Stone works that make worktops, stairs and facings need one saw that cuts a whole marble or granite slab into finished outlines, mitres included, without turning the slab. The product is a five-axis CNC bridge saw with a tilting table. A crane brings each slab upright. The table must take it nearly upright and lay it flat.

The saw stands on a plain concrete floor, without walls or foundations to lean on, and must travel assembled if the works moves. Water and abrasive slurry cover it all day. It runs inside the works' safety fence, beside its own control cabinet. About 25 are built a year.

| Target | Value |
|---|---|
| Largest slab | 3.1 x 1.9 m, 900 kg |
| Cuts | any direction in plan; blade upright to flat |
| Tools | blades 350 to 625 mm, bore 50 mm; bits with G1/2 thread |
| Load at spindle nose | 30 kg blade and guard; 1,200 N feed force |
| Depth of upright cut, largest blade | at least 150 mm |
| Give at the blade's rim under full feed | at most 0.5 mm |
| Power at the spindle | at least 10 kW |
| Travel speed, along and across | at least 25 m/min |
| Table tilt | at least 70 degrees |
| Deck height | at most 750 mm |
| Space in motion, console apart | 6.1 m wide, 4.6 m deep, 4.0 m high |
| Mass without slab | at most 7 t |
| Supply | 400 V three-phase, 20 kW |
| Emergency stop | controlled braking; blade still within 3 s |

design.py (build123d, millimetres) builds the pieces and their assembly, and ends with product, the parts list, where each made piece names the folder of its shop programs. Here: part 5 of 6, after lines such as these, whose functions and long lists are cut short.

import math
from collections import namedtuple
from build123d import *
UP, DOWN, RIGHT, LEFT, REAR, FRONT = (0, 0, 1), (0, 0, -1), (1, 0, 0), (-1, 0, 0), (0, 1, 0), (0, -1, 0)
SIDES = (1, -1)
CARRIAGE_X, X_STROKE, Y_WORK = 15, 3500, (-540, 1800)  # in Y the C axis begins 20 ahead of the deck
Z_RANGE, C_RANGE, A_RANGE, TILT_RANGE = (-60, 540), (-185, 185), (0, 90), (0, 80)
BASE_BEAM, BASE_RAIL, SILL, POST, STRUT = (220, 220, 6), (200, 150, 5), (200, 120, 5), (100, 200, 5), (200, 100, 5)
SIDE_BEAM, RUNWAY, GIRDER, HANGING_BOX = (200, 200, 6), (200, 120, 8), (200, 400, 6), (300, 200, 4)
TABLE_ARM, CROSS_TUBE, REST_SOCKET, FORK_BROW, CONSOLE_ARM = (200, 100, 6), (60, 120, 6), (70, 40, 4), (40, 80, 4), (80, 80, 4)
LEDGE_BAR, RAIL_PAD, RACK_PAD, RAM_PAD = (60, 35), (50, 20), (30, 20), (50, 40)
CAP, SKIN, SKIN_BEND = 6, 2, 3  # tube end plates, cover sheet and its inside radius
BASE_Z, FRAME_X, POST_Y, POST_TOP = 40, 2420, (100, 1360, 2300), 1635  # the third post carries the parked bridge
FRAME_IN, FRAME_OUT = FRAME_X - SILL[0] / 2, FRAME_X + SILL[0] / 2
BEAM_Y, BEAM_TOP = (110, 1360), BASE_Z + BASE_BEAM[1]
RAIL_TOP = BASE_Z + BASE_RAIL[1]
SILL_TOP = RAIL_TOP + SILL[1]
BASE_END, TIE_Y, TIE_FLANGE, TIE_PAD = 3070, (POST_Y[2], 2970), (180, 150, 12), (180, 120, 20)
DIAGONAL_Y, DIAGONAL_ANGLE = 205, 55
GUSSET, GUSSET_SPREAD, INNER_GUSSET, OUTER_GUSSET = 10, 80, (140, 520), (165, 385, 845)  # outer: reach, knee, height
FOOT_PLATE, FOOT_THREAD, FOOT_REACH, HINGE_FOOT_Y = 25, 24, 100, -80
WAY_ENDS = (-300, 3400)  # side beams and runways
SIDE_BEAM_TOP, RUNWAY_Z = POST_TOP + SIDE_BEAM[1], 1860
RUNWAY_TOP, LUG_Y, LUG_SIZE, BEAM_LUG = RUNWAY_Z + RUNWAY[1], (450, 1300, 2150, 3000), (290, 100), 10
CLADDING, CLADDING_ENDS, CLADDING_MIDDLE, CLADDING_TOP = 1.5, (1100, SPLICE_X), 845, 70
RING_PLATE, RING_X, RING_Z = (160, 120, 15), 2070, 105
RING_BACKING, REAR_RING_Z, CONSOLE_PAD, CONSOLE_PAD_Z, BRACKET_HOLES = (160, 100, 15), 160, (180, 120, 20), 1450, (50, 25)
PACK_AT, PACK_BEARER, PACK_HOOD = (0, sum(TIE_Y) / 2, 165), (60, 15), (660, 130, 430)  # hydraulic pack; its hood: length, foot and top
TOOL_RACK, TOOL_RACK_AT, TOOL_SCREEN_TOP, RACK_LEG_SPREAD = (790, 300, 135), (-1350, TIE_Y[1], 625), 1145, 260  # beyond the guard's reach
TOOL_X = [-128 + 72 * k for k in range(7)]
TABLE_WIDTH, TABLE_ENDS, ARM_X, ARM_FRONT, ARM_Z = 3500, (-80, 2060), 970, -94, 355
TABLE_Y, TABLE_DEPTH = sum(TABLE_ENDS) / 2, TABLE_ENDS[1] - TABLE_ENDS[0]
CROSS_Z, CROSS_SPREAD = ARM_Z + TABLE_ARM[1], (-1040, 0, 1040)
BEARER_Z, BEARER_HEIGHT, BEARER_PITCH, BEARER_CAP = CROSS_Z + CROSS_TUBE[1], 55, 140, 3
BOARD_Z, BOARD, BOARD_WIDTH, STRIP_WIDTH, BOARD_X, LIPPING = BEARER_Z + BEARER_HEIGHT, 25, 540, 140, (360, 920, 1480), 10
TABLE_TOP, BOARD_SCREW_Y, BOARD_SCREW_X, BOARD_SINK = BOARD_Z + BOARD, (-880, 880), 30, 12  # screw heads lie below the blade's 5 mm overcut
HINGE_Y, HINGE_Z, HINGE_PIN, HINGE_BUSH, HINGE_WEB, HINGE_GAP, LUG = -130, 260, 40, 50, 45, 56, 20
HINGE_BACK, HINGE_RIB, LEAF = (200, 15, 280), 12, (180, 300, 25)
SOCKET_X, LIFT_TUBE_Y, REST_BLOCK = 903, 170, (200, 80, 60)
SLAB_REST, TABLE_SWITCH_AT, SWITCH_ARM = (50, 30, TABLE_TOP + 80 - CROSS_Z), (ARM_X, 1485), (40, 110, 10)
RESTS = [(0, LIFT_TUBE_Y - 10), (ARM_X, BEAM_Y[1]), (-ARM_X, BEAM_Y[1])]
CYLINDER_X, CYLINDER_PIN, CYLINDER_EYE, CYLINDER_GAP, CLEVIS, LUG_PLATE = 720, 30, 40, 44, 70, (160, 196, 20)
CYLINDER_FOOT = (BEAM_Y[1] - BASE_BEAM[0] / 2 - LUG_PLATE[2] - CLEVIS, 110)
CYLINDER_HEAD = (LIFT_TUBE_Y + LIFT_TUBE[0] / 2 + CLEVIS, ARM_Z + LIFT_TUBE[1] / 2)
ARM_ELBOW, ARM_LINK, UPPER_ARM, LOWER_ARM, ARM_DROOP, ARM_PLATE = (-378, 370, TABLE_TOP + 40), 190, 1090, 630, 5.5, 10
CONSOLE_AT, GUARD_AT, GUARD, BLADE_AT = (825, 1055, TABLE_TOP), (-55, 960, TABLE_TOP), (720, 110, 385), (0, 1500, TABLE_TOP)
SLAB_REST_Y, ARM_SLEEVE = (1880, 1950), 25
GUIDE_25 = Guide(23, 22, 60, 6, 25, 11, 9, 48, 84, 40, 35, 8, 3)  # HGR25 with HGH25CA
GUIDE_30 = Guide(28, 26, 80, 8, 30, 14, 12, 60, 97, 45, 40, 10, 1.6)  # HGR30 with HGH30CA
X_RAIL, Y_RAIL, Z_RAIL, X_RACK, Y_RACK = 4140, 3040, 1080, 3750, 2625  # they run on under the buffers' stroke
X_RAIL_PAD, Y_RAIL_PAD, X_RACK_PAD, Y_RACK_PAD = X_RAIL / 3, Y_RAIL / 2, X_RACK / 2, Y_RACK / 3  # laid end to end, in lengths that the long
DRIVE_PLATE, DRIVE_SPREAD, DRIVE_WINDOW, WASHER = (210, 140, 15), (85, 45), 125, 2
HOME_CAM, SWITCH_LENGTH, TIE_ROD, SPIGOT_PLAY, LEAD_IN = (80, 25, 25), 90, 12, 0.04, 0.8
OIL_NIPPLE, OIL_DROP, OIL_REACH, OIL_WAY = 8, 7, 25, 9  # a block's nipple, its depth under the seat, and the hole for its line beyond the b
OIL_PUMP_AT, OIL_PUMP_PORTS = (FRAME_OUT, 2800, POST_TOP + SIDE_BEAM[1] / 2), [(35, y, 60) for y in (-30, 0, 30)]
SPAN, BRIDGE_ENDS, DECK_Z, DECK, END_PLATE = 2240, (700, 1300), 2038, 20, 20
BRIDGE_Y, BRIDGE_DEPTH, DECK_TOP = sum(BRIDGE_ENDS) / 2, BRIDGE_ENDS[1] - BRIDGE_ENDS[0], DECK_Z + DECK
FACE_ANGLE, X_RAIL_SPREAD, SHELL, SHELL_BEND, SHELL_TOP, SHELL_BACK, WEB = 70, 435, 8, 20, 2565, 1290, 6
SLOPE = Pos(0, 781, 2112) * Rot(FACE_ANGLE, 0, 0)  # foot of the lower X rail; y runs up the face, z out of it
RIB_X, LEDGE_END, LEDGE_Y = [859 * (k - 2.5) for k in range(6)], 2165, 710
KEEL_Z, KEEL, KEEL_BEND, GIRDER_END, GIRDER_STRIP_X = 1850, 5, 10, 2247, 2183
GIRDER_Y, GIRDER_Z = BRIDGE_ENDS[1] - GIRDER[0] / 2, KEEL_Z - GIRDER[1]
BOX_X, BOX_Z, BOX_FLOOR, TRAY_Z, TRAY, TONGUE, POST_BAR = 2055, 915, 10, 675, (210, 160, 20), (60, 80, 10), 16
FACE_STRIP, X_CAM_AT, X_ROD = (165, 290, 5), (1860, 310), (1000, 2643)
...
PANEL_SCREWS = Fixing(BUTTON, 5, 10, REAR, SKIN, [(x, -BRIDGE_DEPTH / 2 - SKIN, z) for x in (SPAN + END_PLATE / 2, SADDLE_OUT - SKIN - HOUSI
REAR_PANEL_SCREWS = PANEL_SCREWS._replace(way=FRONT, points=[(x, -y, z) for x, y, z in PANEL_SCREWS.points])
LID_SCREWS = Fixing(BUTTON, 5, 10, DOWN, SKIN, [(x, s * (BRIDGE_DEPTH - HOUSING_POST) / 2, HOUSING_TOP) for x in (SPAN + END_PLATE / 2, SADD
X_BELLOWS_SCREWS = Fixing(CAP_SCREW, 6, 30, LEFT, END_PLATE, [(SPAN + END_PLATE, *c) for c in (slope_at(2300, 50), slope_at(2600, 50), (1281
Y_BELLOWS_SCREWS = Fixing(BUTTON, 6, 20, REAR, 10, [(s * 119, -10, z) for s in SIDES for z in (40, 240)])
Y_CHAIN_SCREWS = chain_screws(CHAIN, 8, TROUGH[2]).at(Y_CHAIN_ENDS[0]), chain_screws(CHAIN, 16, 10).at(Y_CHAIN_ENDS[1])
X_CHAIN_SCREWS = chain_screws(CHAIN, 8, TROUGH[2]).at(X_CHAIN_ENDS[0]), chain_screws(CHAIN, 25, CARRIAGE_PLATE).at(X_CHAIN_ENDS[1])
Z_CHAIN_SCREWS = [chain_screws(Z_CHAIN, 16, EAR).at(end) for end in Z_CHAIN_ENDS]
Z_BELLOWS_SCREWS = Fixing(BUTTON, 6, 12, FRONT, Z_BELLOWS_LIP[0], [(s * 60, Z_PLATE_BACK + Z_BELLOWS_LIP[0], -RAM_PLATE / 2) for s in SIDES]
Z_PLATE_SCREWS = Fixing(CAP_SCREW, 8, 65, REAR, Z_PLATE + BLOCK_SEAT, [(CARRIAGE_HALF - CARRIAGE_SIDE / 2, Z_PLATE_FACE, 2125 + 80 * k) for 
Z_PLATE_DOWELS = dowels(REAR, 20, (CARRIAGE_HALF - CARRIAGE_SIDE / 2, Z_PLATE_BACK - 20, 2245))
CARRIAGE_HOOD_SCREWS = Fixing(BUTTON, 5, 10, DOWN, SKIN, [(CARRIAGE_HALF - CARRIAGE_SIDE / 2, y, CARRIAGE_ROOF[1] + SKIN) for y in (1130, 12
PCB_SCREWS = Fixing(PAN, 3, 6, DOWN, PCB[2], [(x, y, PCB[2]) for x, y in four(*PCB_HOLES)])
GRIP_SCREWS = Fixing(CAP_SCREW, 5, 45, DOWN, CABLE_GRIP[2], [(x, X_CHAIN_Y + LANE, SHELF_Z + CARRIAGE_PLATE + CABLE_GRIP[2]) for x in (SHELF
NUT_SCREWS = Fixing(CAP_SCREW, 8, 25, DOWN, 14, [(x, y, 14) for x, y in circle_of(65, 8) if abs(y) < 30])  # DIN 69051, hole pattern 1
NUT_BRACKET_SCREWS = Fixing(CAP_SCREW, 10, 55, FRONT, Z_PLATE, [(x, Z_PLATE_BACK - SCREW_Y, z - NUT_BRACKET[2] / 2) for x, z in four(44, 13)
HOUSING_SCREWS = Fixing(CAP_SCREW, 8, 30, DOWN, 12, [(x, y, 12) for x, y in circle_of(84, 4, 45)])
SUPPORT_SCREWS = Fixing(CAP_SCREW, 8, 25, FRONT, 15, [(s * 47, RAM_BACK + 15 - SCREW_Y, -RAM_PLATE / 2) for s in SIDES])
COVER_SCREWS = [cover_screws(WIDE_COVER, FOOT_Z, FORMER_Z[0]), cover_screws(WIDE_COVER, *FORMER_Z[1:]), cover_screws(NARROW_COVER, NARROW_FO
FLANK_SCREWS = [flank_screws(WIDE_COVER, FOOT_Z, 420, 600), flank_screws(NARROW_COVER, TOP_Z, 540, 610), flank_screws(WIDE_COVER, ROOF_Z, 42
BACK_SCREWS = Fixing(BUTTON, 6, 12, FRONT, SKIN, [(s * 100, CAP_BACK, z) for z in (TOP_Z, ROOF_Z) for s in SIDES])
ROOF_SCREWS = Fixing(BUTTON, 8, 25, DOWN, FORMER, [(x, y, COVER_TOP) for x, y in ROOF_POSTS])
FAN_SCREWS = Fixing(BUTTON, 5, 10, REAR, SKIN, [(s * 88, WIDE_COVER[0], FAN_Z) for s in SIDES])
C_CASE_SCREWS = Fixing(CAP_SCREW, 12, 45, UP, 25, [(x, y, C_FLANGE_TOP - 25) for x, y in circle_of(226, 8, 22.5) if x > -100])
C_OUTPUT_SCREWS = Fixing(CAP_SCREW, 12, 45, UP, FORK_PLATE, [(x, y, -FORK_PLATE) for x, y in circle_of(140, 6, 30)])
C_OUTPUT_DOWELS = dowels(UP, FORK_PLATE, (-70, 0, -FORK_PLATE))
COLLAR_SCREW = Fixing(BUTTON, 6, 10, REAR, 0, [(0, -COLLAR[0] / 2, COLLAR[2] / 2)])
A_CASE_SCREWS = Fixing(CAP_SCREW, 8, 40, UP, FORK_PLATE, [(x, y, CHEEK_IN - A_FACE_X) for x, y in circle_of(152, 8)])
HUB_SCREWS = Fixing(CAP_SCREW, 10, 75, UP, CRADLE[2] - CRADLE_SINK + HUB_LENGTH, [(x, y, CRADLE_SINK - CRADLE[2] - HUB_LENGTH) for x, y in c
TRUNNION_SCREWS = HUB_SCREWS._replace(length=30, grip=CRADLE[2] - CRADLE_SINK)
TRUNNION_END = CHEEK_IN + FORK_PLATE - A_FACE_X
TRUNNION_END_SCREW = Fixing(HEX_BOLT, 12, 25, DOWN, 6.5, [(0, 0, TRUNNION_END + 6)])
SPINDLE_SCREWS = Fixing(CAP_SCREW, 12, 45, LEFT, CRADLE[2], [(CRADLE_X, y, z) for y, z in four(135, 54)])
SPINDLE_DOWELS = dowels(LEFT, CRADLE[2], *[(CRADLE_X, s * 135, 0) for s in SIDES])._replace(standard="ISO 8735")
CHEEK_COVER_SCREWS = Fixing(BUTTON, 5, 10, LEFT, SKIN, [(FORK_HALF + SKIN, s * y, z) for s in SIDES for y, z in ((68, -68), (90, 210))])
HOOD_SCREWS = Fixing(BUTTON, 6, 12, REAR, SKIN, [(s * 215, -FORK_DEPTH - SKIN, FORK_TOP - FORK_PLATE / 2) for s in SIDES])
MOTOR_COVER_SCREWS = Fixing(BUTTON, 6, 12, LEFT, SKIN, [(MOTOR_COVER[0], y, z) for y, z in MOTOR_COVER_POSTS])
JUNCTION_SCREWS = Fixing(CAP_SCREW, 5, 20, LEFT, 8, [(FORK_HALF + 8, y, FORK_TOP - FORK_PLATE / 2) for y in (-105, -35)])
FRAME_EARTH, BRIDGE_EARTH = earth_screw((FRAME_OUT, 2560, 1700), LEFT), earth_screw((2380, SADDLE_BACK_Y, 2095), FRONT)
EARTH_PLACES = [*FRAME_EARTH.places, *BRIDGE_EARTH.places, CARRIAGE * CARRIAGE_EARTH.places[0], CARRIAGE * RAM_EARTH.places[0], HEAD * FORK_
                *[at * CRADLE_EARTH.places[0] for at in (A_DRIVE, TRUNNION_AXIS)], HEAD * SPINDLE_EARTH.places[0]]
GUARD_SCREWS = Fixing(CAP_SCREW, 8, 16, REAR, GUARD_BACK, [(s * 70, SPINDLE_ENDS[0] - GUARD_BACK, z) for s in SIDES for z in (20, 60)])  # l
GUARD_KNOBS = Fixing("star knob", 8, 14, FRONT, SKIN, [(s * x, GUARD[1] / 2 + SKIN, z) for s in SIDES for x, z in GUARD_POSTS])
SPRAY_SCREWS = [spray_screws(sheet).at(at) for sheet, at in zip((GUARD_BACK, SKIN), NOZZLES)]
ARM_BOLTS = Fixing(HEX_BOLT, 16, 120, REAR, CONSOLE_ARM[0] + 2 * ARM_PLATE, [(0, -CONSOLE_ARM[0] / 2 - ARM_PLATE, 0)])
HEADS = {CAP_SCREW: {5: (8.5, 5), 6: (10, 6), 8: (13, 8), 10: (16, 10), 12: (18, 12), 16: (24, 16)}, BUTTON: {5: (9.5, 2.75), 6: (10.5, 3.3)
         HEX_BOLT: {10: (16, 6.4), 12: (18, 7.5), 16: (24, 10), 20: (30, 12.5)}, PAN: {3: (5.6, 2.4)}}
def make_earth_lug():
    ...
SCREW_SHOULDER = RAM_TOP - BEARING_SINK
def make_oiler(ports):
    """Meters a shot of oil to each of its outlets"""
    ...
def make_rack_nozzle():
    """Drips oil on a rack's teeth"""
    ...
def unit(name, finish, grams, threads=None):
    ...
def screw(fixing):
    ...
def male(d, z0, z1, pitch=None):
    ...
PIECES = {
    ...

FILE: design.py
    # lubrication
    "Saddle oiler": (lambda: make_oiler(SADDLE_PORTS), unit("piston distributor for oil, 3 outlets for 4 mm tube", "aluminium", 190)),
    "Carriage oiler": (lambda: make_oiler(CARRIAGE_PORTS), unit("piston distributor for oil, 10 outlets for 4 mm tube", "aluminium", 420)),
    "Oiler screw": screw(SADDLE_OILER_SCREWS),
    "Rack nozzle": (make_rack_nozzle, unit("drip nozzle M8 for 4 mm tube", "brass", 20, male(8, 0, -25))),
    # table switch and earth studs
    "Earth lug": (make_earth_lug, unit("ring terminal M6 for 6 mm2", "tin", 4)),
    "Earth screw": screw(FRAME_EARTH),
}


if __name__ == "__main__":
    part = {name: make() for name, (make, _) in PIECES.items()}
    for name, shape in part.items():
        shape.label = name

    assembly = Compound(children=[
        # frame
        *[Pos(0, y - BEAM_Y[0], 0) * part["Base beam"] for y in BEAM_Y],  # Base beam
        *[at * part["Beam plate"] for at in SPLICES],  # Beam plate
        *[at * part["Beam stub"] for at in SPLICES],  # Beam stub
        *[at * part["Stub plate"] for at in SPLICES],  # Stub plate
        *[at * p * part["Splice screw"] for at in SPLICES for p in SPLICE_SCREWS.places],  # Splice screw
        *[Pos(s * RING_X, 0, RING_Z) * part["Ring backing"] for s in SIDES],  # Ring backing
        *[Pos(s * ARM_X, 0, BASE_Z + (BASE_BEAM[1] - POST[1]) / 2) * part["Base tie"] for s in SIDES],  # Base tie
        *[Pos(s * FRAME_X, 0, BASE_Z) * part["Base rail"] for s in SIDES],  # Base rail
        *[Pos(s * FRAME_X, 0, RAIL_TOP) * part["Sill"] for s in SIDES],  # Sill
        *[at * part["Rear tie"] for at in TIES],  # Rear tie
        *[at * part["Tie flange"] for at in TIE_ENDS],  # Tie flange
        *[at * part["Tie pad"] for at in TIE_ENDS],  # Tie pad
        *[at * p * part["Tie bolt"] for at in TIE_ENDS for p in TIE_BOLTS.places],  # Tie bolt
        *[Pos(s * FRAME_X, y, (BASE_Z + SILL_TOP) / 2) * NOSE * part["Base cap"] for y in (CAP, BASE_END + CAP) for s in SIDES],  # Base cap
        *[Pos(s * FRAME_X + k * POST[0] / 2, y, SILL_TOP) * part["Post"] for k in SIDES for s in SIDES for y in POST_Y],  # Post
        *[Pos(s * FRAME_X, DIAGONAL_Y + STRUT[1] / 2 / math.sin(math.radians(DIAGONAL_ANGLE)), SILL_TOP) * Rot(DIAGONAL_ANGLE, 0, 0) * part["Diagonal"] for s in SIDES],  # Diagonal
        *[Pos(s * FRAME_IN, y + k * GUSSET_SPREAD, BEAM_TOP) * outward(s) * part["Inner gusset"] for s in SIDES for y in POST_Y[:2] for k in SIDES],  # Inner gusset
        *[at * Pos(0, k * GUSSET_SPREAD, FOOT_PLATE) * part["Outer gusset"] for at in FOOT_PLATES[:-2] for k in SIDES],  # Outer gusset
        *[at * Pos(0, k * GUSSET_SPREAD, FOOT_PLATE) * part["Foot gusset"] for at in FOOT_PLATES[-2:] for k in SIDES],  # Foot gusset
        Pos(FRAME_X, POST_Y[0] + POST[1] / 2, CONSOLE_PAD_Z) * Rot(0, 0, -90) * part["Console pad"],  # Console pad-1
        *[at * part["Foot plate"] for at in FOOT_PLATES],  # Foot plate
        *[at * part["Levelling foot"] for at in FEET],  # Levelling foot
        *[at * Pos(0, 0, BASE_Z + FOOT_PLATE) * part["Foot nut"] for at in FEET],  # Foot nut
        *[Pos(s * FRAME_X, 0, POST_TOP) * part["Side beam"] for s in SIDES],  # Side beam
        *[Pos(s * FRAME_X, y, POST_TOP + SIDE_BEAM[1] / 2) * NOSE * part["Beam cap"] for y in (WAY_ENDS[0], WAY_ENDS[1] + CAP) for s in SIDES],  # Beam cap
        *[at * part["Beam lug"] for at in LUGS],  # Beam lug
        *[at * part["Runway lug"] for at in LUGS],  # Runway lug
        *[at * part["Runway bolt"] for at in RUNWAY_BOLTS.at(*LUGS).places],  # Runway bolt
        *[at * Pos(0, 0, -RUNWAY_WASHER) * part["Runway washer"] for at in RUNWAY_BOLTS.at(*LUGS).places],  # Runway washer
        *[Pos(s * FRAME_X, 0, RUNWAY_Z) * part["Runway"] for s in SIDES],  # Runway
        *[at * part["Runway end"] for at in RUNWAY_ENDS],  # Runway end
        *[Pos(s * FRAME_OUT, BRIDGE_Y, TRAVEL_Z) * outward(s) * part["Travel pad"] for s in SIDES],  # Travel pad
        *[at * Pos(x, 0, 0) * part["Y rail pad"] for at in Y_RAILS for x in row_of(Y_RAIL, Y_RAIL_PAD)],  # Y rail pad
        *[at * Pos(x, 0, 0) * part["Y rack pad"] for at in Y_RACKS for x in row_of(Y_RACK, Y_RACK_PAD)],  # Y rack pad
        *[at * part["Y rail"] for at in Y_RAILS],  # Y rail
        *[at * p * part["Y rail screw"] for at in Y_RAILS for p in Y_RAIL_SCREWS.places],  # Y rail screw
        *[at * part["Y rack"] for at in Y_RACKS],  # Y rack
        *[at * p * part["Y rack screw"] for at in Y_RACKS for p in Y_RACK_SCREWS.places],  # Y rack screw
        *[Pos(s * Y_RAIL_AT[0], y, RUNWAY_TOP) * outward(way) * part["Y stop"] for s in SIDES for y, way in Y_STOPS],  # Y stop
        *[aimed((s * Y_RAIL_AT[0], y, Y_BUFFER_Z), (0, -way, 0)) * part["Buffer"] for s in SIDES for y, way in Y_STOPS],  # Buffer

        *[Pos(s * Y_SWITCH_AT[0], y, RUNWAY_TOP) * Rot(0, 0, 90) * part["Home cam"] for s in SIDES for y in Y_CAM_Y],  # Home cam
        *[at * part["Front Y bellows"] for at in RUNWAY_ENDS[:2]],  # Front Y bellows
        *[at * part["Rear Y bellows"] for at in RUNWAY_ENDS[2:]],  # Rear Y bellows
        *[at * part["Y bellows frame"] for at in RUNWAY_ENDS],  # Y bellows frame
        *[at * p * part["Y bellows screw"] for at in RUNWAY_ENDS for p in Y_BELLOWS_SCREWS.places],  # Y bellows screw
        *[aimed((s * FRAME_X, WAY_ENDS[0] - 30, Y_ROD_Z), REAR) * part["Y bellows rod"] for s in SIDES],  # Y bellows rod
        *[at * aimed((0, -Y_BELLOWS_SCREWS.grip, Y_ROD_Z - RUNWAY_Z), REAR) * part["Rod nut"] for at in RUNWAY_ENDS],  # Rod nut
        *[Pos(0, y - BEAM_Y[0], 0) * part["Right cladding"] for y in BEAM_Y],  # Right cladding
        *[Pos(0, y - BEAM_Y[0], 0) * part["Left cladding"] for y in BEAM_Y],  # Left cladding
        Pos() * part["Middle cladding"],  # Middle cladding-1
        *[at * part["Cladding screw"] for at in [*CLADDING_SCREWS.at(*[Pos(0, y - BEAM_Y[0], 0) for y in BEAM_Y]).both_sides(), *MIDDLE_CLADDING_SCREWS.places]],  # Cladding screw
        *[Pos(s * RING_X, 0, RING_Z) * part["Ring plate"] for s in SIDES],  # Ring plate
        *[Pos(s * RING_X, -CLADDING - RING_PLATE[2], RING_Z) * part["Lashing ring"] for s in SIDES],  # Lashing ring
        *[Pos(s * FRAME_X, BASE_END + CAP, REAR_RING_Z) * outward(-1) * part["Lashing ring"] for s in SIDES],  # Lashing ring
        *[at * part["Ring screw"] for at in RING_SCREWS.both_sides()],  # Ring screw
        *[CONTROL_BOX_PLACE * Pos(0, 0, s * CONTROL_BOX_SCREWS.points[0][2]) * part["Box strap"] for s in SIDES],  # Box strap
        CONTROL_BOX_PLACE * part["Control box"],  # Control box-1
        *[at * part["Control box screw"] for at in CONTROL_BOX_SCREWS.at(CONTROL_BOX_PLACE).places],  # Control box screw
        *[Pos(*PACK_AT) * Pos(s * PACK_SCREWS.points[0][0], 0, 0) * part["Pack bearer"] for s in SIDES],  # Pack bearer
        Pos(*PACK_AT) * part["Hydraulic pack"],  # Hydraulic pack-1
        *[at * part["Pack bolt"] for at in PACK_SCREWS.at(Pos(*PACK_AT)).places],  # Pack bolt
        Pos() * part["Pack hood"],  # Pack hood-1
        *[at * p * part["Pack hood screw"] for at in TIES for p in PACK_HOOD_SCREWS.places],  # Pack hood screw
        Pos(*OIL_PUMP_AT) * part["Oil pump"],  # Oil pump-1
        *[at * part["Oil pump screw"] for at in OIL_PUMP_SCREWS.at(Pos(*OIL_PUMP_AT)).places],  # Oil pump screw
        *[Pos(FRAME_OUT, y, Y_TROUGH_Z - TROUGH[2]) * part["Trough bracket"] for y in Y_BRACKET_Y],  # Trough bracket
        Pos() * part["Y trough"],  # Y trough-1
        Pos(*CONNECTOR_AT) * part["Connector box"],  # Connector box-1
        *[at * part["Connector screw"] for at in CONNECTOR_SCREWS.at(Pos(*CONNECTOR_AT)).places],  # Connector screw
        Pos(*WATER_VALVE_AT) * part["Water valve"],  # Water valve-1
        *[at * part["Valve screw"] for at in WATER_VALVE_SCREWS.at(Pos(*WATER_VALVE_AT)).places],  # Valve screw
        Y_CHAIN_ENDS[0] * part["Chain bracket"],  # Chain bracket-1
        *[at * part["Trough screw"] for at in Y_CHAIN_SCREWS[0].places],  # Trough screw
        # tool rack
        *[Pos(TOOL_RACK_AT[0] + s * RACK_LEG_SPREAD, TOOL_RACK_AT[1], RAIL_TOP) * part["Rack leg"] for s in SIDES],  # Rack leg
        *[at * part["Rack leg plate"] for at in RACK_LEG_TOPS],  # Rack leg plate
        Pos(*TOOL_RACK_AT) * part["Tool tray"],  # Tool tray-1
        Pos(*TOOL_RACK_AT) * part["Tool bridge"],  # Tool bridge-1
        Pos(*TOOL_RACK_AT) * part["Tool screen"],  # Tool screen-1
        *[at * part["Tool tray screw"] for at in TOOL_RACK_SCREWS.at(*RACK_LEG_TOPS).places],  # Tool tray screw
        *[Pos(*TOOL_RACK_AT) * Pos(x, 0, TOOL_RACK[2]) * part["Diamond bit"] for x in TOOL_X],  # Diamond bit
        # table hinges and cylinders
        *[Pos(s * ARM_X, 0, 0) * part["Hinge back"] for s in SIDES],  # Hinge back
        *[Pos(s * ARM_X, 0, 0) * part["Hinge foot"] for s in SIDES],  # Hinge foot
        *[Pos(s * ARM_X + k * (HINGE_BACK[0] - HINGE_RIB) / 2, 0, 0) * part["Hinge rib"] for s in SIDES for k in SIDES],  # Hinge rib
        *[Pos(s * ARM_X + k * (HINGE_GAP + LUG) / 2, 0, 0) * part["Hinge lug"] for s in SIDES for k in SIDES],  # Hinge lug
        *[at * part["Hinge pin"] for at in HINGE_PINS],  # Hinge pin
        *[aimed((ARM_X + s * HINGE_GAP / 2, HINGE_Y, HINGE_Z), (s, 0, 0)) * part["Thrust washer"] for s in SIDES],  # Thrust washer
        *[at * Pos(0, 0, 12) * part["Grease nipple"] for at in HINGE_PINS],  # Grease nipple
        *[at * Pos(0, 0, -HINGE_PIN_LENGTH) * part["End washer"] for at in HINGE_PINS],  # End washer
        *[at * pin_screw(HINGE_PIN_LENGTH).places[0] * part["End screw"] for at in HINGE_PINS],  # End screw
        *[Pos(s * CYLINDER_X, BEAM_Y[1] - BASE_BEAM[0] / 2, BASE_Z + BASE_BEAM[1] / 2) * part["Lug plate"] for s in SIDES],  # Lug plate
        *[Pos(s * CYLINDER_X + k * (CYLINDER_GAP + LUG) / 2, *CYLINDER_FOOT) * part["Cylinder lug"] for s in SIDES for k in SIDES],  # Cylinder lug
        *[at * part["Cylinder pin"] for at in CYLINDER_PINS[:2]],  # Cylinder pin
        *[at * Pos(0, 0, -CYLINDER_PIN_LENGTH) * part["End washer"] for at in CYLINDER_PINS[:2]],  # End washer
        *[at * pin_screw(CYLINDER_PIN_LENGTH).places[0] * part["End screw"] for at in CYLINDER_PINS[:2]],  # End screw
        *[Pos(x, y, BEAM_TOP) * part["Rest block"] for x, y in RESTS],  # Rest block
        *[Pos(x, y, ARM_Z - HEADS[HEX_BOLT][20][1]) * part["Rest bolt"] for x, y in RESTS],  # Rest bolt
        *[Pos(x, y, BEAM_TOP + REST_BLOCK[2]) * part["Rest nut"] for x, y in RESTS],  # Rest nut
        Pos(TABLE_SWITCH_AT[0], 0, TABLE_SWITCH_Z) * part["Switch arm"],  # Switch arm-1
        *[at * part["Cylinder barrel"] for at in CYLINDERS],  # Cylinder barrel
        *[at * part["Cylinder rod"] for at in CYLINDERS],  # Cylinder rod
        # table
        *[Pos(s * ARM_X, 0, ARM_Z) * part["Table arm"] for s in SIDES],  # Table arm
        *[Pos(s * ARM_X, y, ARM_Z + TABLE_ARM[1] / 2) * NOSE * part["Arm cap"] for y in (ARM_FRONT, TABLE_ENDS[1] + CAP) for s in SIDES],  # Arm cap
        Pos(0, LIFT_TUBE_Y, ARM_Z) * part["Lift tube"],  # Lift tube-1
        *[Pos(0, TABLE_Y + y, CROSS_Z) * part["Cross tube"] for y in CROSS_SPREAD],  # Cross tube
        *[Pos(s * TABLE_WIDTH / 2, TABLE_Y + y, CROSS_Z + CROSS_TUBE[1] / 2) * endways(s) * part["Cross tube cap"] for s in SIDES for y in CROSS_SPREAD],  # Cross tube cap
        *[Pos(s * SOCKET_X, TABLE_ENDS[0] - REST_SOCKET[1] / 2, CROSS_Z) * part["Rest socket"] for s in SIDES],  # Rest socket
        Pos(0, TABLE_ENDS[0] - 10, CROSS_Z) * part["Middle pad"],  # Middle pad-1
        *[Pos(s * ARM_X, 0, 0) * part["Hinge leaf"] for s in SIDES],  # Hinge leaf
        *[Pos(s * ARM_X, 0, 0) * part["Hinge web"] for s in SIDES],  # Hinge web
        *[aimed((s * ARM_X, HINGE_Y, HINGE_Z), LEFT) * part["Hinge bush"] for s in SIDES],  # Hinge bush
        *[Pos(s * CYLINDER_X + k * (CYLINDER_GAP + LUG) / 2, *CYLINDER_HEAD) * outward(-1) * part["Cylinder lug"] for s in SIDES for k in SIDES],  # Cylinder lug
        *[at * part["Cylinder pin"] for at in CYLINDER_PINS[2:]],  # Cylinder pin
        *[at * Pos(0, 0, -CYLINDER_PIN_LENGTH) * part["End washer"] for at in CYLINDER_PINS[2:]],  # End washer
        *[at * pin_screw(CYLINDER_PIN_LENGTH).places[0] * part["End screw"] for at in CYLINDER_PINS[2:]],  # End screw
        *[at * part["Bearer"] for at in BEARERS],  # Bearer
        *[at * Pos(0, BEARER_CAP - TABLE_DEPTH / 2, 0) * part["Bearer cap"] for at in BEARERS],  # Bearer cap
        *[at * part["Bearer screw"] for at in BEARER_SCREWS.at(*BEARERS).places],  # Bearer screw
        *[at * part["Right board"] for at in BOARDS[:3]],  # Right board
        *[at * part["Left board"] for at in BOARDS[3:]],  # Left board
        Pos(0, TABLE_Y, BOARD_Z) * part["Middle board"],  # Middle board-1
        *[at * Pos(0, (LIPPING - TABLE_DEPTH) / 2, 0) * part["Lipping"] for at in BOARDS],  # Lipping
        Pos(0, TABLE_ENDS[0] + LIPPING / 2, BOARD_Z) * part["Middle lipping"],  # Middle lipping-1
        *[at * part["Board screw"] for at in [*BOARD_SCREWS.at(*BOARDS[:3]).both_sides(), *STRIP_SCREWS.at(Pos(0, TABLE_Y, BOARD_Z)).places]],  # Board screw
        # what lies on the table
        Pos(*ARM_ELBOW) * part["Lower arm"],  # Lower arm-1
        UPPER_ARM_PLACE * part["Upper arm"],  # Upper arm-1
        *[at * NOSE * part["Arm sleeve"] for at in ARM_PINS],  # Arm sleeve
        *[Pos(*ARM_ELBOW) * Pos(0, s * (CONSOLE_ARM[0] + ARM_PLATE) / 2, 0) * part["Arm link"] for s in SIDES],  # Arm link
        *[BRACKET_PLACE * Pos(0, s * (CONSOLE_ARM[0] + ARM_PLATE) / 2, 0) * part["Arm bracket"] for s in SIDES],  # Arm bracket
        BRACKET_PLACE * part["Bracket back"],  # Bracket back-1
        *[at * part["Arm bolt"] for at in ARM_BOLTS.at(*ARM_PINS).places],  # Arm bolt
        *[at * aimed((0, ARM_BOLTS.grip / 2, 0), FRONT) * part["Arm nut"] for at in ARM_PINS],  # Arm nut
        Pos(*CONSOLE_AT) * part["Console"],  # Console-1
        GUARD_PLACE * part["Guard rim"],  # Guard rim-1
        GUARD_PLACE * part["Guard side"],  # Guard side-1
        *[GUARD_PLACE * at * Pos(0, 0, -SKIN) * part["Guard post"] for at in GUARD_KNOBS.places],  # Guard post
        GUARD_PLACE * part["Guard door"],  # Guard door-1
        *[GUARD_PLACE * at * part["Guard knob"] for at in GUARD_KNOBS.places],  # Guard knob
        *[GUARD_PLACE * at * part["Spray nozzle"] for at in NOZZLES],  # Spray nozzle
        *[GUARD_PLACE * p * part["Spray screw"] for screws in SPRAY_SCREWS for p in screws.places],  # Spray screw
        *[Pos(-SLAB_REST[2] / 2, y, TABLE_TOP + SLAB_REST[1] / 2) * endways(1) * part["Slab rest"] for y in SLAB_REST_Y],  # Slab rest
        Pos(*BLADE_AT) * part["Blade"],  # Blade-1
        # bridge
        Pos() * part["Deck"],  # Deck-1
        Pos() * part["Bridge shell"],  # Bridge shell-1
        Pos() * part["Bridge back"],  # Bridge back-1
        *[Pos(x, 0, 0) * part["Diaphragm"] for x in RIB_X],  # Diaphragm
        Pos() * part["Keel"],  # Keel-1
        *[Pos(s * (LEDGE_END - CAP), (LEDGE_Y + LEDGE_BAR[0] + BRIDGE_ENDS[1]) / 2, (KEEL_Z + DECK_Z) / 2) * endways(s) * part["Keel cap"] for s in SIDES],  # Keel cap
        Pos(0, LEDGE_Y + LEDGE_BAR[0] / 2, KEEL_Z) * part["Ledge bar"],  # Ledge bar-1
        *[Pos(x, LEDGE_Y + LEDGE_BAR[0] / 2, KEEL_Z + LEDGE_BAR[1]) * part["Ledge rib"] for x in RIB_X],  # Ledge rib
        Pos(0, GIRDER_Y, GIRDER_Z) * part["Girder"],  # Girder-1
        *[Pos(s * GIRDER_END, GIRDER_Y, GIRDER_Z + GIRDER[1] / 2) * endways(s) * part["Girder cap"] for s in SIDES],  # Girder cap
        *[Pos(s * GIRDER_STRIP_X, GIRDER_Y - GIRDER[0] / 2 - 5, GIRDER_Z + 10) * part["Girder strip"] for s in SIDES],  # Girder strip
        *[Pos(s * BOX_X, GIRDER_Y, BOX_Z) * part["Hanging box"] for s in SIDES],  # Hanging box
        *[Pos(s * BOX_X, GIRDER_Y, BOX_Z - BOX_FLOOR) * part["Box floor"] for s in SIDES],  # Box floor
        *[aimed((x, y, z + TRAY[2]), UP) * part["Tray rod"] for x, y, z in TRAY_SCREWS.at(*TRAYS).points],  # Tray rod
        *[at * part["Hanging tray"] for at in TRAYS],  # Hanging tray
        *[at * outward(s) * part["Tray tongue"] for at, s in zip(TRAYS, SIDES)],  # Tray tongue
        *[at * part["Tray screw"] for at in TRAY_SCREWS.at(*TRAYS).places],  # Tray screw
        SLOPE * Pos(0, (FACE_STRIP[0] + FACE_STRIP[1]) / 2, -RAIL_PAD[1]) * part["Face strip"],  # Face strip-1
        *[at * Pos(x, 0, 0) * part["X rail pad"] for at in X_RAILS for x in row_of(X_RAIL, X_RAIL_PAD)],  # X rail pad
        *[X_RACK_PLACE * Pos(x, 0, 0) * part["X rack pad"] for x in row_of(X_RACK, X_RACK_PAD)],  # X rack pad
        *[at * part["X rail"] for at in X_RAILS],  # X rail
        *[at * part["X rail screw"] for at in X_RAIL_SCREWS.at(*X_RAILS).places],  # X rail screw
        X_RACK_PLACE * part["X rack"],  # X rack-1
        *[at * part["X rack screw"] for at in X_RACK_SCREWS.at(X_RACK_PLACE).places],  # X rack screw
        *[aimed((s * X_STOP_X, *X_BUFFER_AT), (s, 0, 0)) * part["X stop"] for s in SIDES],  # X stop
        *[aimed((s * X_STOP_X, *X_BUFFER_AT), (s, 0, 0)) * part["Buffer"] for s in SIDES],  # Buffer
        *[SLOPE * Pos(x, X_CAM_AT[1], -RAIL_PAD[1]) * part["Home cam"] for x in X_CAM_X],  # Home cam
        Pos() * part["Right X bellows"],  # Right X bellows-1
        Pos() * part["Left X bellows"],  # Left X bellows-1
        *[Pos(x, 0, 0) * part["X bellows frame"] for x in (0, BELLOWS_FRAME - 2 * SPAN)],  # X bellows frame
        Pos(RUNNER_X[1], 0, 0) * part["Right runner"],  # Right runner-1
        Pos(-RUNNER_X[-1] - RUNNER, 0, 0) * part["Left runner"],  # Left runner-1
        *[at * part["X bellows screw"] for at in X_BELLOWS_SCREWS.both_sides()],  # X bellows screw
        aimed((SPAN + 2 * END_PLATE, *X_ROD), LEFT) * part["X bellows rod"],  # X bellows rod-1
        *[aimed((s * (SPAN + END_PLATE), *X_ROD), (-s, 0, 0)) * part["Rod nut"] for s in SIDES],  # Rod nut
        *[Pos(x, SHELL_BACK, X_TROUGH_Z - TROUGH[2]) * Rot(0, 0, 90) * part["Trough bracket"] for x in X_BRACKET_X],  # Trough bracket
        Pos() * part["X trough"],  # X trough-1
        *[at * part["Chain bracket"] for at in (Y_CHAIN_ENDS[1], X_CHAIN_ENDS[0])],  # Chain bracket
        *[at * part["Trough screw"] for at in X_CHAIN_SCREWS[0].places],  # Trough screw
        *[Pos(x, 0, 0) * part["End plate"] for x in (0, -2 * SPAN - END_PLATE)],  # End plate
        Pos() * part["Sole"],  # Sole-1
        Pos() * part["Left sole"],  # Left sole-1
        *[Pos(s * Y_RAIL_AT[0], y, Y_BUFFER_Z - STRIKER[2] / 2) * part["Striker"] for s in SIDES for y in (SOLE_FRONT - STRIKER[1] / 2, BRIDGE_ENDS[1] + STRIKER[1] / 2)],  # Striker
        *[at * part["Saddle cheek"] for at in HOUSINGS],  # Saddle cheek
        *[at * part["Saddle top"] for at in HOUSINGS],  # Saddle top
        *[at * part["Saddle back"] for at in (Pos(), Pos(0, 2 * SADDLE_BACK_Y - SADDLE_BACK, 0) * outward(-1))],  # Saddle back
        *[aimed((s * x, SADDLE_BACK_Y, GLAND_Z), FRONT) * part["Motor gland"] for s in SIDES for x in MOTOR_GLAND_X],  # Motor gland
        *[aimed((s * x, SADDLE_BACK_Y, GLAND_Z), FRONT) * part["Switch gland"] for s in SIDES for x in SMALL_GLAND_X],  # Switch gland
        *[Pos(s * (SPAN + END_PLATE + SADDLE_SHIELD[0] / 2), BRIDGE_ENDS[0] + 15, PAD_TOP) * part["Saddle shield"] for s in SIDES],  # Saddle shield
        *[at * Pos(x, y, 0) * part["Housing post"] for at in HOUSINGS for x, y, _ in LID_SCREWS.points[2:]],  # Housing post
        *[at * Pos(0, y, 0) * part["Housing panel"] for at in HOUSINGS for y in (0, BRIDGE_DEPTH + SKIN)],  # Housing panel
        *[at * part["Housing lid"] for at in HOUSINGS],  # Housing lid
        *[at * p * part["Housing screw"] for at in HOUSINGS for screws in (PANEL_SCREWS, REAR_PANEL_SCREWS, LID_SCREWS) for p in screws.places],  # Housing screw
        Pos() * part["Chain shelf"],  # Chain shelf-1
        *[at * part["Chain end screw"] for at in Y_CHAIN_SCREWS[1].places],  # Chain end screw
        *[at * part["Y block"] for at in Y_BLOCKS],  # Y block
        *[at * part["Y block screw"] for at in Y_BLOCK_SCREWS.at(*Y_BLOCKS).places],  # Y block screw
        *[at * Pos(0, 0, -GUIDE_30.washer) * part["Block washer"] for at in Y_BLOCK_SCREWS.at(*Y_BLOCKS).places],  # Block washer
        *[Pos(s * Y_SWITCH_AT[0], Y_SWITCH_AT[1], RUNWAY_TOP + HOME_CAM[2] + 2) * part["Home switch"] for s in SIDES],  # Home switch
        *[Pos(s * Y_SWITCH_AT[0], Y_SWITCH_AT[1], SOLE_Z + SOLE) * part["Switch nut"] for s in SIDES],  # Switch nut
        # drives of Y (right, left), X and Z
        *[at * part["Drive plate"] for at in DRIVES],  # Drive plate
        *[at * p * part["Reducer screw"] for at in DRIVES for p in REDUCER_SCREWS.places],  # Reducer screw
        *[at * Pos(x, y, 0) * part["Drive washer"] for at in DRIVES for x, y in four(*DRIVE_SPREAD)],  # Drive washer
        *[at * p * part["Drive screw"] for at in DRIVES for p in DRIVE_SCREWS.places],  # Drive screw
        *[at * p * part["Motor screw"] for at in MOTORS for p in MOTOR_SCREWS.places],  # Motor screw
        *[at * part["Reducer case"] for at in FEED_DRIVES],  # Reducer case
        *[at * part["Reducer input"] for at in MOTORS[:3]],  # Reducer input
        *[at * part["Reducer output"] for at in FEED_DRIVES],  # Reducer output
        *[at * part["Servo stator"] for at in MOTORS[:3]],  # Servo stator
        *[at * part["Servo rotor"] for at in MOTORS[:3]],  # Servo rotor
        *[at * part["Y pinion"] for at in Y_DRIVES],  # Y pinion
        FEED_DRIVES[2] * part["X pinion"],  # X pinion-1
        *[at * PINION_SCREW.places[0] * part["Pinion screw"] for at in FEED_DRIVES],  # Pinion screw
        DRIVES[3] * part["Z reducer case"],  # Z reducer case-1
        MOTORS[3] * part["Z reducer input"],  # Z reducer input-1
        DRIVES[3] * part["Z reducer output"],  # Z reducer output-1
        MOTORS[3] * part["Z servo stator"],  # Z servo stator-1
        MOTORS[3] * part["Z servo rotor"],  # Z servo rotor-1
        # carriage
        CARRIAGE * SLOPE * part["Carriage back"],  # Carriage back-1
        CARRIAGE * part["Carriage ear"],  # Carriage ear-1
        *[CARRIAGE * Pos(x, 0, 0) * part["Carriage side"] for x in (0, CARRIAGE_SIDE - 2 * CARRIAGE_HALF)],  # Carriage side
        CARRIAGE * part["Carriage shelf"],  # Carriage shelf-1
        CARRIAGE * part["Carriage hood"],  # Carriage hood-1
        *[CARRIAGE * p * part["Carriage hood screw"] for p in CARRIAGE_HOOD_SCREWS.both_sides()],  # Carriage hood screw
        *[CARRIAGE * SLOPE * at * part["X block"] for at in X_BLOCKS],  # X block
        *[at * part["X block screw"] for at in X_BLOCK_SCREWS.at(*X_BLOCKS).at(CARRIAGE * SLOPE).places],  # X block screw
        *[at * Pos(0, 0, -GUIDE_25.washer) * part["X block washer"] for at in X_BLOCK_SCREWS.at(*X_BLOCKS).at(CARRIAGE * SLOPE).places],  # X block washer
        CARRIAGE * SLOPE * Pos(X_SWITCH_X, X_CAM_AT[1], HOME_CAM[2] - RAIL_PAD[1] + 2) * part["Home switch"],  # Home switch-3
        CARRIAGE * Pos(Z_SWITCH_AT[0], RAM_BACK + Z_CAM[2] + 2 - Z_RAIL_Y, Z_SWITCH_AT[1]) * UPRIGHT * part["Home switch"],  # Home switch-4
        CARRIAGE * SLOPE * Pos(X_SWITCH_X, X_CAM_AT[1], GUIDE_25.block_top + CARRIAGE_PLATE) * part["Switch nut"],  # Switch nut-3
        CARRIAGE * Pos(Z_SWITCH_AT[0], GUIDE_30.block_top + Z_PLATE, Z_SWITCH_AT[1]) * UPRIGHT * part["Switch nut"],  # Switch nut-4
        CARRIAGE * part["Cable grip"],  # Cable grip-1
        *[at * part["Grip screw"] for at in GRIP_SCREWS.at(CARRIAGE).places],  # Grip screw
        X_CHAIN_ENDS[1] * part["Chain bracket"],  # Chain bracket-4
        *[at * part["X chain screw"] for at in X_CHAIN_SCREWS[1].places],  # X chain screw
        CARRIAGE * BOARD_PLACE * part["Distribution board"],  # Distribution board-1
        *[CARRIAGE * BOARD_PLACE * Pos(x, y, -PCB_SPACER) * part["Board spacer"] for x, y in four(*PCB_HOLES)],  # Board spacer
        *[at * part["PCB screw"] for at in PCB_SCREWS.at(CARRIAGE * BOARD_PLACE).places],  # PCB screw
        CARRIAGE * part["Z plate"],  # Z plate-1
        *[CARRIAGE * p * part["Z plate screw"] for p in Z_PLATE_SCREWS.both_sides()],  # Z plate screw
        *[CARRIAGE * p * Pos(0, 0, -Z_PLATE_DOWELS.length) * part["Dowel"] for p in Z_PLATE_DOWELS.both_sides()],  # Dowel
        *[CARRIAGE * at * part["Z block"] for at in Z_BLOCKS],  # Z block
        *[at * part["Z block screw"] for at in Z_BLOCK_SCREWS.at(*Z_BLOCKS).at(CARRIAGE).places],  # Z block screw
        *[at * Pos(0, 0, -GUIDE_30.washer) * part["Block washer"] for at in Z_BLOCK_SCREWS.at(*Z_BLOCKS).at(CARRIAGE).places],  # Block washer
        NUT_PLACE * part["Nut bracket"],  # Nut bracket-1
        NUT_PLACE * part["Ball nut"],  # Ball nut-1
        *[at * part["Nut screw"] for at in NUT_SCREWS.at(NUT_PLACE).places],  # Nut screw
        *[at * part["Nut bracket screw"] for at in NUT_BRACKET_SCREWS.at(NUT_PLACE).places],  # Nut bracket screw
        CARRIAGE * Z_CHAIN_ENDS[0] * part["Z chain bracket"],  # Z chain bracket-1
        *[at * part["Z chain screw"] for at in Z_CHAIN_SCREWS[0].at(CARRIAGE).places],  # Z chain screw
        # ram
        CARRIAGE * part["Ram channel"],  # Ram channel-1
        CARRIAGE * part["Ram spine"],  # Ram spine-1
        *[CARRIAGE * at * part["Ram pad"] for at in Z_RAILS],  # Ram pad
        *[CARRIAGE * at * part["Z rail"] for at in Z_RAILS],  # Z rail
        *[at * part["Z rail screw"] for at in Z_RAIL_SCREWS.at(*Z_RAILS).at(CARRIAGE).places],  # Z rail screw
        CARRIAGE * part["Ram flange"],  # Ram flange-1
        CARRIAGE * part["Ram top"],  # Ram top-1
        *[CARRIAGE * Pos(0, 0, z) * part["Wide former"] for z in FORMER_Z],  # Wide former
        CARRIAGE * Pos(0, 0, NARROW_FORMER_Z) * part["Narrow former"],  # Narrow former-1
        CARRIAGE * part["Chain ear"],  # Chain ear-1
        CARRIAGE * Z_CHAIN_ENDS[1] * part["Z chain bracket"],  # Z chain bracket-2
        *[at * part["Chain end screw"] for at in Z_CHAIN_SCREWS[1].at(CARRIAGE).places],  # Chain end screw
        CARRIAGE * Pos(Z_SWITCH_AT[0], RAM_BACK - Z_RAIL_Y, Z_SWITCH_AT[1] - Z_RANGE[1]) * UPRIGHT * part["Z cam"],  # Z cam-1

        CARRIAGE * aimed(*Z_BUFFERS[0]) * part["Z stop"],  # Z stop-1
        *[CARRIAGE * aimed(*at) * part["Z buffer"] for at in Z_BUFFERS],  # Z buffer
        CARRIAGE * part["Z bellows"],  # Z bellows-1
        *[CARRIAGE * at * part["Z bellows frame"] for at in Z_BELLOWS_ENDS],  # Z bellows frame
        *[CARRIAGE * at * p * part["Z bellows screw"] for at in Z_BELLOWS_ENDS for p in Z_BELLOWS_SCREWS.places],  # Z bellows screw
        *[DRIVES[3] * Pos(x, y, -DRIVE_PLATE[2]) * part["Drive post"] for x, y in four(*DRIVE_SPREAD)],  # Drive post
        *[CARRIAGE * Pos(x, y, COVER_TOP - FORMER) * part["Roof post"] for x, y in ROOF_POSTS],  # Roof post
        SCREW_AXIS * part["Ball screw"],  # Ball screw-1
        *[SCREW_AXIS * Pos(0, 0, SCREW_SHOULDER + z) * part["Thrust inner ring"] for z in (0, 15)],  # Thrust inner ring
        *[SCREW_AXIS * Pos(0, 0, SCREW_SHOULDER + z) * part["Thrust outer ring"] for z in (0, 15)],  # Thrust outer ring
        SCREW_AXIS * Pos(0, 0, SCREW_SHOULDER + 30) * part["Locknut"],  # Locknut-1
        DRIVES[3] * part["Coupling"],  # Coupling-1
        SCREW_AXIS * Pos(0, 0, RAM_TOP) * part["Bearing housing"],  # Bearing housing-1
        *[at * part["Bearing housing screw"] for at in HOUSING_SCREWS.at(SCREW_AXIS * Pos(0, 0, RAM_TOP)).places],  # Bearing housing screw
        SCREW_AXIS * Pos(0, 0, RAM_TOP + HOUSING_BOSS[1]) * part["Drive sleeve"],  # Drive sleeve-1
        SCREW_AXIS * Pos(0, 0, SCREW_FOOT) * part["Screw support"],  # Screw support-1
        *[at * part["Support screw"] for at in SUPPORT_SCREWS.at(SCREW_AXIS * Pos(0, 0, SCREW_FOOT)).places],  # Support screw
        SCREW_AXIS * Pos(0, 0, SCREW_FOOT - 14) * part["Foot inner ring"],  # Foot inner ring-1
        SCREW_AXIS * Pos(0, 0, SCREW_FOOT - 14) * part["Foot outer ring"],  # Foot outer ring-1
        CARRIAGE * part["Lower cover"],  # Lower cover-1
        CARRIAGE * part["Waist cover"],  # Waist cover-1
        CARRIAGE * part["Upper cover"],  # Upper cover-1
        CARRIAGE * part["Ram cap"],  # Ram cap-1
        CARRIAGE * part["Ram roof"],  # Ram roof-1
        CARRIAGE * part["Ram back"],  # Ram back-1
        *[CARRIAGE * p * part["Cover screw"] for screws in (*COVER_SCREWS[:3], *FLANK_SCREWS[:2], *[f.mirrored() for f in FLANK_SCREWS[:2]]) for p in screws.places],  # Cover screw
        *[CARRIAGE * p * part["Cover screw"] for p in (*COVER_SCREWS[3].places, *FLANK_SCREWS[2].both_sides(), *BACK_SCREWS.places)],  # Cover screw
        *[at * part["Roof screw"] for at in ROOF_SCREWS.at(CARRIAGE).places],  # Roof screw
        CARRIAGE * part["Fan"],  # Fan-1
        *[at * part["Fan screw"] for at in FAN_SCREWS.at(CARRIAGE).places],  # Fan screw
        C_DRIVE * part["C reducer case"],  # C reducer case-1
        MOTORS[4] * part["C reducer input"],  # C reducer input-1
        C_DRIVE * part["C reducer output"],  # C reducer output-1
        *[at * part["C case screw"] for at in C_CASE_SCREWS.at(C_DRIVE).places],  # C case screw
        MOTORS[4] * part["C servo stator"],  # C servo stator-1
        MOTORS[4] * part["C servo rotor"],  # C servo rotor-1
        # fork
        HEAD * part["Fork top"],  # Fork top-1
        *[at * part["C output screw"] for at in C_OUTPUT_SCREWS.at(C_DRIVE).places],  # C output screw
        C_DRIVE * C_OUTPUT_DOWELS.places[0] * Pos(0, 0, -C_OUTPUT_DOWELS.length) * part["Dowel"],  # Dowel-3
        HEAD * part["Drive cheek"],  # Drive cheek-1
        LEFT_CHEEK * part["Bearing cheek"],  # Bearing cheek-1
        *[at * part["Outer cheek"] for at in (HEAD, LEFT_CHEEK)],  # Outer cheek
        *[at * part["Cheek band"] for at in (HEAD, LEFT_CHEEK)],  # Cheek band
        LEFT_CHEEK * part["Cheek cover"],  # Cheek cover-1
        *[at * part["Cheek cover screw"] for at in CHEEK_COVER_SCREWS.at(LEFT_CHEEK).places],  # Cheek cover screw
        HEAD * part["Fork arch"],  # Fork arch-1
        HEAD * Pos(0, -CHEEK_R - CHEEK_BAND - FORK_BROW[0] / 2, FORK_UNDER) * part["Fork brow"],  # Fork brow-1
        HEAD * Pos(CHEEK_IN, -CHEEK_R - CHEEK_BAND, 32) * part["Hose shelf"],  # Hose shelf-1
        HEAD * part["Fork hood"],  # Fork hood-1
        HEAD * Pos(0, 0, HOOD_TOP) * part["Collar"],  # Collar-1
        *[HEAD * Pos(0, 0, HOOD_TOP) * turn * COLLAR_SCREW.places[0] * part["Collar screw"] for turn in COLLAR_TURNS],  # Collar screw
        *[at * p * part["Hood screw"] for at in (HEAD, LEFT_CHEEK) for p in HOOD_SCREWS.places],  # Hood screw
        *[HEAD * aimed((x - SKIN, y, z), LEFT) * part["Cover post"] for x, y, z in MOTOR_COVER_SCREWS.points],  # Cover post
        HEAD * part["Motor cover"],  # Motor cover-1
        *[HEAD * Pos(0, 0, z) * part["Motor cover end"] for z in (MOTOR_COVER[2], MOTOR_COVER[3] - SKIN)],  # Motor cover end
        *[at * part["Motor cover screw"] for at in MOTOR_COVER_SCREWS.at(HEAD).places],  # Motor cover screw
        HEAD * part["Edge trim"],  # Edge trim-1
        HEAD * part["Junction box"],  # Junction box-1
        *[at * part["Junction screw"] for at in JUNCTION_SCREWS.at(HEAD).places],  # Junction screw
        HEAD * Pos(*LASER_AT, FORK_UNDER) * part["Line laser"],  # Line laser-1
        HEAD * aimed((*LASER_AT, FORK_UNDER), UP) * part["Laser nut"],  # Laser nut-1
        A_DRIVE * part["A reducer case"],  # A reducer case-1
        MOTORS[5] * part["A reducer input"],  # A reducer input-1
        A_DRIVE * part["A reducer output"],  # A reducer output-1
        *[at * part["A case screw"] for at in A_CASE_SCREWS.at(A_DRIVE).places],  # A case screw
        MOTORS[5] * part["A servo stator"],  # A servo stator-1
        MOTORS[5] * part["A servo rotor"],  # A servo rotor-1
        TRUNNION_AXIS * Pos(0, 0, TRUNNION_END - TRUNNION_BEARING[2]) * part["Trunnion outer ring"],  # Trunnion outer ring-1
        TRUNNION_AXIS * Pos(0, 0, TRUNNION_END - TRUNNION_BEARING[2]) * part["Trunnion inner ring"],  # Trunnion inner ring-1
        TRUNNION_AXIS * Pos(0, 0, CHEEK_IN - A_FACE_X) * part["Trunnion seal"],  # Trunnion seal-1
        # cradle and spindle
        *[at * part["Cradle plate"] for at in (A_DRIVE, TRUNNION_AXIS)],  # Cradle plate
        A_DRIVE * part["Drive hub"],  # Drive hub-1
        TRUNNION_AXIS * part["Trunnion"],  # Trunnion-1
        *[at * part["Hub screw"] for at in HUB_SCREWS.at(A_DRIVE).places],  # Hub screw
        *[at * part["Trunnion screw"] for at in TRUNNION_SCREWS.at(TRUNNION_AXIS).places],  # Trunnion screw
        TRUNNION_AXIS * Pos(0, 0, TRUNNION_END + 6) * part["End washer"],  # End washer-7
        TRUNNION_AXIS * TRUNNION_END_SCREW.places[0] * part["End screw"],  # End screw-7
        HEAD * part["Spindle stator"],  # Spindle stator-1
        *[HEAD * p * part["Spindle screw"] for p in SPINDLE_SCREWS.both_sides()],  # Spindle screw
        *[HEAD * p * Pos(0, 0, -SPINDLE_DOWELS.length) * part["Pull dowel"] for p in SPINDLE_DOWELS.both_sides()],  # Pull dowel
        *[at * part["Guard screw"] for at in GUARD_SCREWS.at(HEAD).places],  # Guard screw
        HEAD * Pos(*WATER_COCK_AT) * part["Water cock"],  # Water cock-1
        HEAD * NOSE * part["Spindle rotor"],  # Spindle rotor-1
        *[HEAD * NOSE * Pos(0, 0, -FLANGE_Y) * Rot(turn, 0, 0) * part["Blade flange"] for turn in (180, 0)],  # Blade flange
        HEAD * NOSE * Pos(0, 0, FLANGE_THICK - FLANGE_Y) * part["Blade nut"],  # Blade nut-1
        # lubrication
        *[at * part["Saddle oiler"] for at in SADDLE_OILERS],  # Saddle oiler
        CARRIAGE * SLOPE * CARRIAGE_OILER * part["Carriage oiler"],  # Carriage oiler-1
        *[at * part["Oiler screw"] for at in (*SADDLE_OILER_SCREWS.at(*SADDLE_OILERS).places, *CARRIAGE_OILER_SCREWS.at(CARRIAGE * SLOPE * CARRIAGE_OILER).places)],  # Oiler screw
        *[at * part["Rack nozzle"] for at in (*Y_NOZZLES, CARRIAGE * X_NOZZLE)],  # Rack nozzle
        # table switch and earth studs
        aimed((*TABLE_SWITCH_AT, ARM_Z - 2), UP) * part["Home switch"],  # Home switch-5
        Pos(*TABLE_SWITCH_AT, TABLE_SWITCH_Z) * part["Switch nut"],  # Switch nut-5
        *[at * part["Earth lug"] for at in EARTH_PLACES],  # Earth lug
        *[at * part["Earth screw"] for at in EARTH_PLACES],  # Earth screw
    ])

    copies = {name: [c for c in assembly.children if c.label == name] for name in PIECES}

    def every(*names):
        return [f"{name}-{k + 1}" for name in names for k in range(len(copies[name]))]

    def some(name, first, last=None):
        return [f"{name}-{k}" for k in range(first, (last or first) + 1)]

    def solid(copy):
        name, _, number = copy.rpartition("-")
        return copies[name][int(number) - 1]

    def named(*items):
        """Copies, from the names of pieces and lists of copies."""
        return [copy for item in items for copy in (every(item) if isinstance(item, str) else item)]

    def joined(kind, first, *others):
        """Joins each copy of the first to those of the others that it lies against."""
        box = {copy: solid(copy).bounding_box() for copy in named(first, *others)}
        meet = lambda a, b: all(p <= q + 0.1 for low, high in ((a.min, b.max), (b.min, a.max)) for p, q in zip(low, high))
        return [[a, b, kind] for a in named(first) for b in named(*others) if a != b and meet(box[a], box[b]) and (b not in named(first) or a < b)]

    def put(way, travel, *items):
        """One step for each item."""
        return [{"put": named(item), "from": list(way), "travel": travel} for item in items]

    def one_by_one(way, travel, *items):
        return put(way, travel, *[[copy] for copy in named(*items)])

    def along_axis(travel, *items, back=False):
        """Screws, nuts, pins and rings come along their own axes, those that point alike in one step."""
        steps_ = []
        for item in items:
            ways = {}
            for copy in named(item):
                way = Plane(solid(copy).location).z_dir * (-1 if back else 1)
                ways.setdefault(tuple(round(v, 5) + 0 for v in way), []).append(copy)
            steps_ += [step for way, lot in ways.items() for step in put(way, travel, lot)]
        return steps_

    def singly(travel, *items):
        return along_axis(travel, *[[copy] for copy in named(*items)])

    def on_side(s, *items):
        """Of each item, the copies that lie on that side."""
        return [lot for item in items if (lot := [c for c in named(item) if s * solid(c).bounding_box().center().X > 0])]

    def from_each_side(travel, *items):
        """Copies on the right come from the right, those on the left from the left."""
        return [step for item in items for s in SIDES for step in put((s, 0, 0), travel, *on_side(s, item))]

    def group(name, steps_, way, travel):
        return [{"group": name, "steps": steps_}, *put(way, travel, ["@" + name])]

    def drive_unit(k, motor, reducer, n=1):
        """Reducer k on its plate, with its servo."""
        fours = lambda name: some(name, 4 * k - 3, 4 * k)
        return [*put(UP, 150, [f"{reducer} {p}-{n}" for p in ("case", "input", "output")]), *put(DOWN, 100, some("Drive plate", k)), *along_axis(40, fours("Reducer screw")),
                *put(UP, 100, [f"{motor} stator-{n}", f"{motor} rotor-{n}"]), *along_axis(200, fours("Motor screw"))]

    def feed_drive(k, pinion):
        steps_ = [*drive_unit(k, "Servo", "Reducer", k), *put(DOWN, 80, [pinion]), *along_axis(40, some("Pinion screw", k))]
        return [*group(f"feed drive {k}", steps_, UP, 800), *along_axis(400, some("Drive washer", 4 * k - 3, 4 * k), some("Drive screw", 4 * k - 3, 4 * k))]

    def earthed(k):
        return along_axis(20, some("Earth lug", k), some("Earth screw", k))

    def side_frame(s):
        """Welded and galvanised by itself, and bolted to the base."""
        out, inward, mine = (s, 0, 0), (-s, 0, 0), lambda *items: on_side(s, *items)
        return group(f"{HANDS[s < 0]} side frame", [
            *put(UP, 400, *mine("Base rail", "Sill")), *put(FRONT, 50, *mine(some("Base cap", 1, 2))), *put(REAR, 50, *mine(some("Base cap", 3, 4), some("Lashing ring", 3, 4))),
            *put(inward, 200, *mine("Beam stub", "Stub plate", "Tie pad")), *put(UP, 100, *mine(some("Post", 1, 6), some("Post", 7, 12))), *put(out, 300, *mine("Diagonal")), *put(UP, 100, *mine("Side beam")),
            *put(out, 300, *mine(some("Foot plate", 1, 6), "Outer gusset", "Console pad", "Box strap", some("Trough bracket", 1, 3))), *put(inward, 200, *mine("Inner gusset")),
            *put(FRONT, 50, *mine(some("Beam cap", 1, 2))), *put(REAR, 50, *mine(some("Beam cap", 3, 4))), *put(UP, 200, *mine("Beam lug", "Y trough"))], out, 300)

    def runway(k):
        return group(f"runway {k}", [
            *put(UP, 200, some("Runway", k)), *put(DOWN, 50, some("Runway lug", 4 * k - 3, 4 * k)), *put(FRONT, 50, some("Runway end", k)), *put(REAR, 50, some("Runway end", k + 2)),
            *one_by_one(UP, 200, *on_side(SIDES[k - 1], "Y rail pad", "Y rack pad")), *put(UP, 200, some("Y stop", 2 * k - 1, 2 * k), some("Home cam", 2 * k - 1, 2 * k)),
            *put((SIDES[k - 1], 0, 0), 50, some("Travel pad", k))], UP, 400)

    def guides(axis, out, along, aside):
        """Each rail comes with its blocks, which are pushed aside for the screws that they cover."""
        blocks, screws = every(f"{axis} block"), every(f"{axis} rail screw")
        covered = [c for c in screws if any(abs((solid(c).position - solid(b).position).dot(Vector(along))) < GUIDE_30.block_length / 2 + 2 * OIL_NIPPLE for b in blocks)]
        return [*put(out, 150, *[named(some(f"{axis} rail", k), some(f"{axis} block", 2 * k - 1, 2 * k)) for k in (1, 2)]), *put(out, 50, [c for c in screws if c not in covered]),
                {"put": covered, "from": list(out), "travel": 50, "aside": {block: list(Vector(along) * aside) for block in blocks}}]

    def slid_on(blocks, along, out):
        """Blocks run onto the end of their rail, the furthest first."""
        return [{"put": [copy], "path": [list(Vector(along) * distance), list(Vector(out) * 200)]} for copy, distance in blocks]

    def hinge(name, on, at, axis, **more):
        return {"name": name, "type": "hinge", "on": on, "moves": more.pop("moves", name), "at": list(at), "axis": list(axis), **more}

    def slide(name, on, moves, at, axis, stroke, **more):
        return {"name": name, "type": "slide", "on": on, "moves": moves, "at": list(at), "axis": list(axis), "range": list(stroke), **more}

    def geared(follows, drive, ratio, *between):
        return {"follows": follows, "drive": drive, "ratio": ratio, "between": list(between), "unit": True}

    def driven(joint, motor, rated, peak, speed, brake=False, n=1):
        return {"joint": joint, "by": [f"{motor} stator-{n}", f"{motor} rotor-{n}"], "rated": rated, "peak": peak, "speed": speed, "brake": brake}

    OUT_OF_FACE, UP_THE_FACE = tuple(Plane(SLOPE).z_dir), tuple(Plane(SLOPE).y_dir)
    RAISED, PARKED = {"Z": Z_RANGE[1]}, {"Z": Z_RANGE[1], "Y": Y_WORK[1], "A": 0, "C": 180}
    HANDS, FEED_NAMES = ("right", "left"), ("right Y", "left Y", "X")

    bodies = {
        "frame": [],
        "barrel 1": named(some("Cylinder barrel", 1)),
        "barrel 2": named(some("Cylinder barrel", 2)),
        "rod 1": named(some("Cylinder rod", 1)),
        "rod 2": named(some("Cylinder rod", 2)),
        "table": named("Table arm", "Arm cap", "Lift tube", "Cross tube", "Cross tube cap", "Rest socket", "Middle pad", "Hinge leaf", "Hinge web", "Hinge bush",
            some("Cylinder lug", 5, 8), some("Cylinder pin", 3, 4), some("End washer", 5, 6), some("End screw", 5, 6), "Bearer", "Bearer cap", "Bearer screw",
            "Right board", "Left board", "Middle board", "Lipping", "Middle lipping", "Board screw", "Lower arm", "Upper arm", "Arm sleeve", "Arm link", "Arm bracket",
            "Bracket back", "Arm bolt", "Arm nut", "Console", "Guard rim", "Guard side", "Guard post", "Guard door", "Guard knob", "Spray nozzle", "Spray screw",
            "Slab rest", "Blade"),
        "bridge": named("Deck", "Bridge shell", "Bridge back", "Diaphragm", "Keel", "Keel cap", "Ledge bar", "Ledge rib", "Girder", "Girder cap", "Girder strip",
            "Hanging box", "Box floor", "Tray rod", "Hanging tray", "Tray tongue", "Tray screw", "Face strip", "X rail pad", "X rack pad", "X rail", "X rail screw", "X rack",
            "X rack screw", "X stop", some("Buffer", 5, 6), some("Home cam", 5, 6), "X bellows frame", "X bellows screw", "X bellows rod", some("Rod nut", 5, 6),
            some("Trough bracket", 4, 8), "X trough", some("Chain bracket", 2, 3), some("Trough screw", 3, 4), "End plate", "Sole", "Left sole", "Striker", "Saddle cheek", "Saddle top",
            "Saddle back", "Motor gland", "Switch gland", "Saddle shield", "Housing post", "Housing panel", "Housing lid", "Housing screw", "Chain shelf",
            some("Chain end screw", 1, 2), "Y block", "Y block screw", some("Block washer", 1, 16), some("Home switch", 1, 2), some("Switch nut", 1, 2),
            some("Drive plate", 1, 2), some("Reducer screw", 1, 8), some("Drive washer", 1, 8), some("Drive screw", 1, 8), some("Motor screw", 1, 8),
            some("Reducer case", 1, 2), some("Servo stator", 1, 2), some("Earth lug", 2), some("Earth screw", 2), "Saddle oiler", some("Oiler screw", 1, 4), some("Rack nozzle", 1, 2)),
        "right runner": named("Right X bellows", "Right runner"),
        "left runner": named("Left X bellows", "Left runner"),
        "carriage": named(some("Drive plate", 3), some("Reducer screw", 9, 12), some("Drive washer", 9, 12), some("Drive screw", 9, 12), some("Motor screw", 9, 12),
            some("Reducer case", 3), some("Servo stator", 3), "Carriage back", "Carriage ear", "Carriage side", "Carriage shelf", "Carriage hood", "Carriage hood screw",
            "X block", "X block screw", "X block washer", some("Home switch", 3, 4), some("Switch nut", 3, 4), "Cable grip", "Grip screw", some("Chain bracket", 4),
            "X chain screw", "Distribution board", "Board spacer", "PCB screw", "Z plate", "Z plate screw", "Z block", "Z block screw", some("Block washer", 17, 32),
            "Nut bracket", "Ball nut", "Nut screw", "Nut bracket screw", some("Z chain bracket", 1), "Z chain screw", some("Earth lug", 3), some("Earth screw", 3),
            some("Dowel", 1, 2), some("Z bellows frame", 2), some("Z bellows screw", 3, 4), "Carriage oiler", some("Oiler screw", 5, 6), some("Rack nozzle", 3)),
